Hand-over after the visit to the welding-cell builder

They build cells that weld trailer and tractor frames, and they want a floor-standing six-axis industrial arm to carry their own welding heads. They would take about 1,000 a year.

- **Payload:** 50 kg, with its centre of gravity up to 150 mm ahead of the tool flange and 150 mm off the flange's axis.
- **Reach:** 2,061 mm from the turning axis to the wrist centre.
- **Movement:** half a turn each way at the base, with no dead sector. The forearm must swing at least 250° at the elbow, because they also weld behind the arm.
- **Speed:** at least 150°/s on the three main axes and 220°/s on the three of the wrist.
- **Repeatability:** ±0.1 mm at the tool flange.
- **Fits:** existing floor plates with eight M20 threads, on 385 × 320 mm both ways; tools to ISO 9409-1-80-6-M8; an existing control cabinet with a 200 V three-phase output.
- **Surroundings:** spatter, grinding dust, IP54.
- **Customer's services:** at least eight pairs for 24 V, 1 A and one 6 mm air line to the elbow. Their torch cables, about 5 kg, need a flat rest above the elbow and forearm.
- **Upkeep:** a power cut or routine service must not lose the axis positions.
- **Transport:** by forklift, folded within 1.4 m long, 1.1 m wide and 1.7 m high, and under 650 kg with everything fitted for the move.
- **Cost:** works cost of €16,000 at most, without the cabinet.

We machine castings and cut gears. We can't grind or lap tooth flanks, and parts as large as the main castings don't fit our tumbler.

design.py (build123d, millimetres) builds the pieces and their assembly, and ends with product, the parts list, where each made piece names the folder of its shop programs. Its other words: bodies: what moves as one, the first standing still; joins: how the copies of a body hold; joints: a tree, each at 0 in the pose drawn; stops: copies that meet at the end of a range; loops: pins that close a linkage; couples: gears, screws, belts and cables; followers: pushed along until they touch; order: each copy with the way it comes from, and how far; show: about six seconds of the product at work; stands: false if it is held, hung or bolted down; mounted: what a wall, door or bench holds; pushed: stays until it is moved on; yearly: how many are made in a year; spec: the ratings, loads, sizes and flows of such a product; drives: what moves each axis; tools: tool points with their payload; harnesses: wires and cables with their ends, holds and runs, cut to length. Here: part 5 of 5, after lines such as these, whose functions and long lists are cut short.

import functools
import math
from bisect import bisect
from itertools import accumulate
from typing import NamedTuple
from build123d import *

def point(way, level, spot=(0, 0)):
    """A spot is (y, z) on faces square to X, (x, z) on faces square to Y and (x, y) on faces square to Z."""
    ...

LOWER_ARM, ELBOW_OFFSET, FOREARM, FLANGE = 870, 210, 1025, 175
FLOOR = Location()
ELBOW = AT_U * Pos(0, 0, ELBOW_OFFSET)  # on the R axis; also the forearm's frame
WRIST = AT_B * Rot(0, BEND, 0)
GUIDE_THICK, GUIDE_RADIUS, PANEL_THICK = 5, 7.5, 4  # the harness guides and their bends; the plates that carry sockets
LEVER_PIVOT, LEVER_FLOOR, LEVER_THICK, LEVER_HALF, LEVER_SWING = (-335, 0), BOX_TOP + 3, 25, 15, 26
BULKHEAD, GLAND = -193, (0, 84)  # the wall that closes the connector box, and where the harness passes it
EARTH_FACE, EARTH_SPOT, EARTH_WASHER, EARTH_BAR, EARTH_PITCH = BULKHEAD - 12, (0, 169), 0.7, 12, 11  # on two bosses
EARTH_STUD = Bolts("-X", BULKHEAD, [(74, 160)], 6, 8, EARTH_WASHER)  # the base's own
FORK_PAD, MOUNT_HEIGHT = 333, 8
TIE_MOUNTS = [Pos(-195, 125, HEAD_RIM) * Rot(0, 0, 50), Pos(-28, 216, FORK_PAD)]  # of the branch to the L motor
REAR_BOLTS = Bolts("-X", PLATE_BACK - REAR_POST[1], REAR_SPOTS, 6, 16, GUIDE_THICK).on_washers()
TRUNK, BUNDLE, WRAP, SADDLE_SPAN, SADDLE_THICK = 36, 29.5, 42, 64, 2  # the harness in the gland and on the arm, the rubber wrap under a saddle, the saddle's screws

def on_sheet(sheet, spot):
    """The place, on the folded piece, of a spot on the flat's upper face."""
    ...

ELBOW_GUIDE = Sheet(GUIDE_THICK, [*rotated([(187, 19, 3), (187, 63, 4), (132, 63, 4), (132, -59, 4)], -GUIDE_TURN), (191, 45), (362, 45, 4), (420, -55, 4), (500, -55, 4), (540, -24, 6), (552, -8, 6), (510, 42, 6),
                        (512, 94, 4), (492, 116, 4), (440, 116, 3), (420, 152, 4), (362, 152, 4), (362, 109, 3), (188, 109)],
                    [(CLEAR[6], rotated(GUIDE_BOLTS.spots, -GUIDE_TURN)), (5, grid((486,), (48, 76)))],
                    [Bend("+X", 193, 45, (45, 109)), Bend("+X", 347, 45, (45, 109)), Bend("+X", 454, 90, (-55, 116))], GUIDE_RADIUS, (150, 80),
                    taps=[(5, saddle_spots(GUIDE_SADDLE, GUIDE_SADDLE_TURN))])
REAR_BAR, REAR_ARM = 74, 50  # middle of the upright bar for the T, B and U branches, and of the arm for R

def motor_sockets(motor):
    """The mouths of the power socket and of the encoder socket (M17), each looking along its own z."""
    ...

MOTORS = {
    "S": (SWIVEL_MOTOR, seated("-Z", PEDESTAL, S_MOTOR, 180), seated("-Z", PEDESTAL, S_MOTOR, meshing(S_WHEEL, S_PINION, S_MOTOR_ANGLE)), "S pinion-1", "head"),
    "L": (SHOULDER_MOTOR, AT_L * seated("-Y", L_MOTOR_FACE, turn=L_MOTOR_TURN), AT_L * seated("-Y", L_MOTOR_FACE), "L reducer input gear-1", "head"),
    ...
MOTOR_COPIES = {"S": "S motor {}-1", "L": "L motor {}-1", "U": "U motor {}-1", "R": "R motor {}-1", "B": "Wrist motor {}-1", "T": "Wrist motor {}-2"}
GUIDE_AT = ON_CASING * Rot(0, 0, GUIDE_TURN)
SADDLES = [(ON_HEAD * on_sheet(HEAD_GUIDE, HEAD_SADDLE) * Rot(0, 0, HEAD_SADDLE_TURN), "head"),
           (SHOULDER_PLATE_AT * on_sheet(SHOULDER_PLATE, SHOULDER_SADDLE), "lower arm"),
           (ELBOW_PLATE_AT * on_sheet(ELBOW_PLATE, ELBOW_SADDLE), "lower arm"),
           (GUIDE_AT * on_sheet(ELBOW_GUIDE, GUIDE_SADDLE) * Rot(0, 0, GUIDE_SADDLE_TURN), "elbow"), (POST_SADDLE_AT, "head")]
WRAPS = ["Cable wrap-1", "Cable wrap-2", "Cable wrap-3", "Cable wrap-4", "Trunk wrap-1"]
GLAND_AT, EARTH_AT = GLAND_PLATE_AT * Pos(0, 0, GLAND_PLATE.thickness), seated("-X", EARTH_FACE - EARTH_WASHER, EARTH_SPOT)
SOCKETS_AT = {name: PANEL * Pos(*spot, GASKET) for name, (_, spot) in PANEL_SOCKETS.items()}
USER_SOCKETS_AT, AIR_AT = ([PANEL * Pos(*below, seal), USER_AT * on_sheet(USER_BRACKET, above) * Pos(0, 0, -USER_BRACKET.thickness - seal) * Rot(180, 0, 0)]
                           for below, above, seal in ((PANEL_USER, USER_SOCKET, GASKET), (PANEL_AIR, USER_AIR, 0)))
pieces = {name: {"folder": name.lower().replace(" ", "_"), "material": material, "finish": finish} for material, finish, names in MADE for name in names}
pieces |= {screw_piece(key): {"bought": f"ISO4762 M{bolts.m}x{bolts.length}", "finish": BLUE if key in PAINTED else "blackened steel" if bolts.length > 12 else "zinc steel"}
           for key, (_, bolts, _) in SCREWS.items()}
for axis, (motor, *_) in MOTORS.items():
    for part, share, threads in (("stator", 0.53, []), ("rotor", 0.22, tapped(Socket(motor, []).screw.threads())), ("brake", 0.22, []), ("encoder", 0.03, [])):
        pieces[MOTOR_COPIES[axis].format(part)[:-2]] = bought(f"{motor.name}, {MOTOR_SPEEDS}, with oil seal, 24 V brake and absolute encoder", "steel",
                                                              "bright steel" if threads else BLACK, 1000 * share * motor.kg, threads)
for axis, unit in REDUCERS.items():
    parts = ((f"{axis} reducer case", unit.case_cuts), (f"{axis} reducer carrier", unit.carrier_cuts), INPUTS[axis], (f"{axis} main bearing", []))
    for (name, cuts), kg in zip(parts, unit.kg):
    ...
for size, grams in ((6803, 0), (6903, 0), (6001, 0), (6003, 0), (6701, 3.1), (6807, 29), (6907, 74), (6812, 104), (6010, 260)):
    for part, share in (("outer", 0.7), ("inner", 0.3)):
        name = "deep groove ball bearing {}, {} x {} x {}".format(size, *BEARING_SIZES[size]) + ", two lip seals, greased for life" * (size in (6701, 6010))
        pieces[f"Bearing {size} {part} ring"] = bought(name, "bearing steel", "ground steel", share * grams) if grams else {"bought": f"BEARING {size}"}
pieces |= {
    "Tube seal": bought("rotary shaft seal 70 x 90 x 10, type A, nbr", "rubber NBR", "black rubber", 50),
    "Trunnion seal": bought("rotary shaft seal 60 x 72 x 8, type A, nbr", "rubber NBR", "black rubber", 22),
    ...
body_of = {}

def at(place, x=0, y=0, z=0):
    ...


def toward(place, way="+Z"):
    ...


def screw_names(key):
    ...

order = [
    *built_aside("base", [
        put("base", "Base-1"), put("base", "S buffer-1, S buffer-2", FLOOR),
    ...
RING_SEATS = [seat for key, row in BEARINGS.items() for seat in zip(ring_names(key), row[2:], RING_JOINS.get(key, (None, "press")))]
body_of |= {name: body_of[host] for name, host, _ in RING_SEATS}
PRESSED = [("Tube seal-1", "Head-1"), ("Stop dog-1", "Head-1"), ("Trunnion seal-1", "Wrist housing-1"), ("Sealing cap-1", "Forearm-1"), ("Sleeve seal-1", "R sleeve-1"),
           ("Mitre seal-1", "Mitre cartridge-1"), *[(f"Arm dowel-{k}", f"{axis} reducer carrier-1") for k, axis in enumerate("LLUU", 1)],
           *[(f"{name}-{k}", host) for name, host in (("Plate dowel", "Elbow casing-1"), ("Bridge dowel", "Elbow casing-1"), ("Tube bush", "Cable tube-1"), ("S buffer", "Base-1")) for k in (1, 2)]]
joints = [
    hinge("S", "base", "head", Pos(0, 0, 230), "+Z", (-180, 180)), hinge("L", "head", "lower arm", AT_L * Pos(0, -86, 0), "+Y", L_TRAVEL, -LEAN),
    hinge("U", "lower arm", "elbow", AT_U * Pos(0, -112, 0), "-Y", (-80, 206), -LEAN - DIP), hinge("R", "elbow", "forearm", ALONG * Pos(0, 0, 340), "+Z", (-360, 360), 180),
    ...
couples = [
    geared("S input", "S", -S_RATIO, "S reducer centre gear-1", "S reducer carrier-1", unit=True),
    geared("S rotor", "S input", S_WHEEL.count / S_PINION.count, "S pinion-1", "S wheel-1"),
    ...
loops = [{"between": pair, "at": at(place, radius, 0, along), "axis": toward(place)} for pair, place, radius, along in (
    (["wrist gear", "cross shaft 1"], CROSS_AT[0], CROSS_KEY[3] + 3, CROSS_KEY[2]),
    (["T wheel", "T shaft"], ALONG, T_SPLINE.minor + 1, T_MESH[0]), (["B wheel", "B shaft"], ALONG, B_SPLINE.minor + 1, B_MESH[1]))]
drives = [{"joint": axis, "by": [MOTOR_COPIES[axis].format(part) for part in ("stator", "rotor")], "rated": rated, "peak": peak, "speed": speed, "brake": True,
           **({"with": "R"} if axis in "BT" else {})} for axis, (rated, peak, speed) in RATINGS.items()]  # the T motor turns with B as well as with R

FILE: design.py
# ---- Harness: one loom of fine-stranded wires from the connector plate to all motors
# The controller stands in a cabinet of its own and is left out. Through the two sockets on the base it gives:
#   200 V three-phase, one amplifier for each motor, at the currents below (the motors' rated torques, at 0.6 N m/A) and for seconds up to 2.5 times that, limited to the joint's peak;
#   protective earth on the power socket's frame, whose two terminals lead to the base's stud and to the earth bar, where each motor has a terminal of its own;
#   24 V from its brake board, a switched pair for each brake, 1 A, through the power socket; its stop circuit cuts both, and the brakes fall in;
#   5 V, 0.15 A and data for each encoder, in two screened pairs; each screen's drain wire has a contact at both ends, and goes on to the servo board.
# The battery board gives each encoder 3.6 V, 1 mA through a third pair. The user has nine pairs for 24 V, 1 A and one air line to the elbow.

PHASES = {"S": (10, 24), "L": (16, 40), "U": (4, 20), "R": (2.5, 8), "B": (2.5, 5.3), "T": (2.5, 5.3)}  # mm2, amps
# Places of U, V, W, earth and the brake's two poles in a motor's power plug; the M23 insert (5 + PE) has its leading earth contact in place 3
POWER_PINS = {23: (1, 2, 6, 3, 4, 5), 40: (1, 2, 3, 4, 5, 6)}
ANGLED_PLUGS = {"S": [0, 0, -1], "L": [0, 1, 0]}
PAIR, SCREENED_PAIR = "1x2x0.25 PTFE torsion robot cable", "1x2x0.25 screened PTFE torsion robot cable"
ENCODER_PAIRS = [[("5V", "red", 0.15), ("0V", "black", 0.15), ("SUPPLY_SCREEN", "bare", 0)], [("DATA+", "blue", 0.02), ("DATA-", "white", 0.02), ("DATA_SCREEN", "bare", 0)]]


def end(on, by, place, z=0, way="+Z", **more):
    return {"on": on, "by": by, "at": at(place, 0, 0, z), "out": toward(place, way), **more}


def hold(frame, spot, way, **by):
    return {"at": at(frame, *spot), "along": toward(frame, way), **by}


def run(start, length, finish, frame=FLOOR, spots=(), cover="sleeve"):
    return {"via": [start, length, *(at(frame, *spot) for spot in spots), finish], **({"cover": cover} if cover else {})}


def wire(area, colour):
    return f"{area} mm2 {colour} {'PTFE' if area >= 10 else 'silicone'} 600 V flex"


ends = {
    "encoders": end("Connector plate-1", "heavy-duty 42", SOCKETS_AT["Encoder"], -12, "-Z", drawn="Encoder socket-1", keyed="housing size 10B", fitted_in_place=True),
    "power": end("Connector plate-1", "heavy-duty 36", SOCKETS_AT["Power"], -12, "-Z", drawn="Power socket-1", keyed="housing size 24B", amps=70, fitted_in_place=True),  # 35, 36: its frame
    "user in": end("Connector plate-1", "M23 19", USER_SOCKETS_AT[0], -12, "-Z", drawn="User socket-1", fitted_in_place=True),
    "user out": end("User bracket-1", "M23 19", USER_SOCKETS_AT[1], -12, "-Z", drawn="User socket-2", fitted_in_place=True),
    "air in": end("Air union-1", "fitting", AIR_AT[0], -18, "-Z"),
    "air out": end("Air union-2", "fitting", AIR_AT[1], -18, "-Z"),
    "earth": end("Earth bar-1", "ferrule", EARTH_AT * Pos(0, EARTH_BAR / 2), EARTH_BAR / 2, "+Y", row=toward(EARTH_AT, "+X"), pitch=EARTH_PITCH),
    "earth stud": end("Base-1", "ring M6", Pos(point("X", BULKHEAD, *EARTH_STUD.spots)), 0, "-Z", row=toward(EARTH_AT)),
    "battery": {"board": "Battery board-1", "ref": "J1", "fitted_in_place": True},
}
wires = [["PE", f"power.{pin}", to, wire(PHASES["L"][0], "green-yellow")] for pin, to in ((35, "earth stud.1"), (36, "earth.7"))]
cables, contacts = [], iter(range(1, 35))
for k, (axis, (motor, place, *_)) in enumerate(MOTORS.items()):
    (area, amps), (power, encoder), copy, keyed = PHASES[axis], motor_sockets(motor), MOTOR_COPIES[axis], f"insert turned to position {k + 1}"
    ends[f"{axis} power"] = end(copy.format("stator"), f"M{motor.plug} 6", place * power, keyed=keyed, **({"exit": ANGLED_PLUGS[axis]} if axis in ANGLED_PLUGS else {}))
    ends[f"{axis} encoder"] = end(copy.format("brake" if motor.axial else "encoder"), "M17 8", place * encoder, keyed=keyed)
    wires += [[f"{axis}_{net}", f"power.{next(contacts)}", f"{axis} power.{pin}", wire(area, "black"), amps] for pin, net in zip(POWER_PINS[motor.plug], "UVW")]
    wires.append(["PE", f"earth.{k + 1}", f"{axis} power.{POWER_PINS[motor.plug][3]}", wire(area, "green-yellow")])
    cables += [{"kind": SCREENED_PAIR, "d": 3, "from": "encoders", "to": f"{axis} encoder",
                "cores": [[f"{axis}_{net}", str(6 * k + pin), str(pin), colour, load] for pin, (net, colour, load) in enumerate(cores, first)]} for first, cores in zip((1, 4), ENCODER_PAIRS)]
    cables.append({"kind": PAIR, "from": "battery", "to": f"{axis} encoder",
                   "cores": [[f"{axis}_BAT", str(2 * k + 1), "7", "orange", 0.001], [f"GND>{axis}_BAT0", str(2 * k + 2), "8", "grey", 0.001]]})
wires += [[f"{axis}_BRAKE{pole}", f"power.{next(contacts)}", f"{axis} power.{pin}", wire(0.75, colour), 1]
          for axis, (motor, *_) in MOTORS.items() for pin, pole, colour in zip(POWER_PINS[motor.plug][4:], "+-", ("brown", "blue"))]
cables += [{"kind": PAIR, "from": "user in", "to": "user out", "cores": [[f"USER{pin}", str(pin), str(pin), colour, 1] for pin, colour in enumerate(("brown", "white"), first)]}
           for first in range(1, 19, 2)]
cables.append({"kind": "grey PU hose 6x4", "d": 6, "from": "air in", "to": "air out"})

REAR_BACK = REAR_BOLTS.face - GUIDE_THICK

holds = {
    **{name: hold(place, (0, 0, WRAP / 2), "+X", by=wrap, after=f"Saddle-{k}")
       for k, (name, (place, _), wrap) in enumerate(zip(("saddle 1", "saddle 2", "saddle 3", "saddle 4", "post"), SADDLES, WRAPS), 1)},
    "gland": hold(GLAND_AT, (0, 0, 25), "+Z", by="Cable gland-1", after="@gland plate"),  # it grips a collar of sealant that is cast round the loom on the bench
    "box": hold(GLAND_AT, (0, 0, 50), "+Z"),
    "head": hold(FLOOR, (-219, -42, 464), "+X", tie="Head post-1"), "S": hold(FLOOR, (-252, 36, 437), "+Y", tie="Head post-1"),
    **{name: hold(place, (0, 0, MOUNT_HEIGHT + 8.5), "+X", tie=f"Tie mount-{k}") for k, (name, place) in enumerate(zip(("deck", "L"), TIE_MOUNTS), 1)},
    "head guide": hold(Pos(-186, -304.5, 373) * Rot(0, -6, -4), (0, 0, 0), "+X", tie="Head guide-1"),
    "elbow guide": hold(GUIDE_AT * on_sheet(ELBOW_GUIDE, (394, 140)) * Rot(0, 0, 30), (0, 0, BUNDLE / 2 + 1), "+Y", tie="Elbow guide-1"),
    "top": hold(ELBOW, (215, -109, 159), "+X", tie="Top guide-1"),
    "side": hold(ELBOW, (70, 123, 155), "+X", tie="User bracket-1"), "rear": hold(ELBOW, (12, 121, 155), "+X", tie="User bracket-1"),
    **{axis: hold(ELBOW, (REAR_BACK - off, REAR_BAR, z), "+Z", tie="Rear guide-1") for axis, off, z in (("T", 13.5, 96), ("B", 10, -45), ("U", 8, -138))},
    "R": hold(ELBOW, (REAR_BACK - 7, -33, REAR_ARM), "+Y", tie="Rear guide-1"),
}
SLEEVE = "grey sleeve"
PIGTAILS = {"S": (115, 265), "L": (160, 145), "U": (92, 140), "R": (100, 115), "B": (135, 105), "T": (135, 110)}  # from each motor's tie to its power and its encoder plug
runs = [
    # Slack in the box lets the connector plate come 120 off its seat
    run("power", 255, "box", FLOOR, [(-345, -10, 118), (-328, 25, 132), (-312, 62, 105), (-296, 48, 66), (-274, 10, 72)], "ties"),
    run("encoders", 265, "box", FLOOR, [(-335, -66, 158), (-320, -25, 178), (-335, 15, 165), (-335, -15, 125), (-295, -15, 95)]),
    run("user in", 275, "box", FLOOR, [(-330, -76, 85), (-280, -80, 70), (-265, -65, 40), (-295, -35, 45), (-282, -8, 74)]),
    run("air in", 270, "box", FLOOR, [(-332, -55, 30), (-330, 0, 27), (-318, 45, 30), (-295, 25, 40), (-282, 0, 65)], None),
    run("battery", 280, "box", FLOOR, [(-335, 84, 125), (-310, 80, 170), (-305, 30, 172), (-298, -5, 130)]),
    run("earth", 180, "box", FLOOR, [(-235, 0, 136), (-275, 0, 140), (-295, 0, 110)], "ties"),
    run("earth stud", 200, "box", FLOOR, [(-208, 76, 100), (-245, 70, 75), (-282, 30, 80)], None), run("box", 25, "gland", cover=SLEEVE),
    # In a loose sleeve, the wires sweep up from the gland and twist between it and the post's saddle
    run("gland", 652, "post", FLOOR, [(-150, 0, 83), (-95, 0, 84), (-40, 0, 105), (-10, 0, 155), (-3, 0, 235), (-5, 0, 350), (-25, -12, 405), (-70, -32, 445)], SLEEVE),
    run("post", 67, "head", cover=SLEEVE), run("head", 100, "S"), run("S", 180, "deck"), run("deck", 225, "L", FLOOR, [(-130, 205, 350)]),
    run("head", 350, "head guide", FLOOR, [(-268, -85, 450), (-266, -165, 406), (-245, -265, 380)], SLEEVE), run("head guide", 73, "saddle 1", cover=SLEEVE),
    run("saddle 1", 535, "saddle 2", FLOOR, [(x, -300, z) for x, z in ((-27, 408), (53, 420), (107, 442), (127, 499), (99, 554), (39, 609))], SLEEVE),  # rolls round the L axis
    run("saddle 2", 265, "saddle 3", cover=SLEEVE),
    run("saddle 3", 655, "saddle 4", FLOOR, [(-284, -303, 828), (-374, -303, 830), (-455, -303, 822), (-525, -305, 842),
                                             (-560, -310, 900), (-540, -320, 962), (-480, -335, 1006), (-411, -348, 1022)], SLEEVE),  # rolls round the U axis
    run("saddle 4", 185, "elbow guide", ELBOW, [(280, -346, -88)], SLEEVE), run("elbow guide", 328, "top", ELBOW, [(312, -225, 62), (288, -162, 122), (258, -118, 153)], SLEEVE),
    run("top", 320, "side", ELBOW, [(168, -70, 160), (150, 40, 160), (135, 100, 162)], SLEEVE), run("side", 58, "rear"),
    run("side", 285, "user out", ELBOW, [(25, 150, 115), (45, 146, 25)]), run("side", 345, "air out", ELBOW, [(15, 160, 105), (40, 155, -20)], None),
    run("rear", 208, "T", ELBOW, [(-110, 90, 152)]), run("T", 135, "R"), run("T", 150, "B"), run("B", 100, "U"),
    *[run(axis, length, f"{axis} {plug}") for axis, lengths in PIGTAILS.items() for plug, length in zip(("power", "encoder"), lengths)],
]
# The loom is made and tested on the bench with its twelve motor plugs on. Its tail, with bare crimp contacts, goes through the dust cover and down the tube,
# and is fetched out through the open hand hole. The gland is tightened on it outside the box, and its plate is screwed home while the loom is drawn back up;
# then the rest is laid on the guides, and the saddles close over it.
harness = {"name": "Arm", "after": screw_names("user bracket")[-1], "ends": ends, "holds": holds, "runs": runs, "wires": wires, "cables": cables}

product = {
    "name": "Six-axis industrial arm, 50 kg",
    "yearly": 1000,
    "pieces": pieces,
    "bodies": {body: [name for name in body_of if body_of[name] == body] for body in dict.fromkeys(body_of.values())},
    "joins": [[a, b, "press"] for a, b in PRESSED] + [list(seat) for seat in RING_SEATS if seat[2]] + [["U buffer-1", "Stop pin-1", "glue"]]
    + [[f"Saddle-{k}", wrap, "clamp"] for k, wrap in enumerate(WRAPS, 1)] + [[tie, "Dust cover-1", "tie"] for tie in ("Foot tie-1", "Neck tie-1")],
    "joints": joints,
    "couples": couples,
    "loops": loops,
    "followers": [{"joint": "stop lever", "between": ["Stop lever-1", "Stop dog-1"], "pushed": True}],
    "stops": [{"joint": "stop lever", "at": side * LEVER_SWING, "between": ["Stop lever-1", f"S buffer-{k}"]} for k, side in ((1, -1), (2, 1))],
    "drives": drives,
    "tools": [{"on": "Tool flange-1", "at": at(WRIST, FLANGE), "payload_kg": 50}],
    "order": order,
    "harnesses": [harness],
    "show": [{"move": dict(zip(MOTORS, angles)), "seconds": seconds} for angles, seconds in (
        ((0, 60, 80, 0, -30, 0), 1.4), ((-50, 90, 75, -180, -130, 180), 1.4), ((40, 80, 60, -150, -120, -180), 2), ((0, 0, 0, 0, 0, 0), 1.6))],
    "stands": False,
    "mounted": ["Base-1"],
    "spec": {"grams": 585000, "volts": 200, "ip": 54, "mates": [["Tool flange-1", "PCD 80"]]},  # 550 kg, and 35 for the forklift brackets and the support plate
}
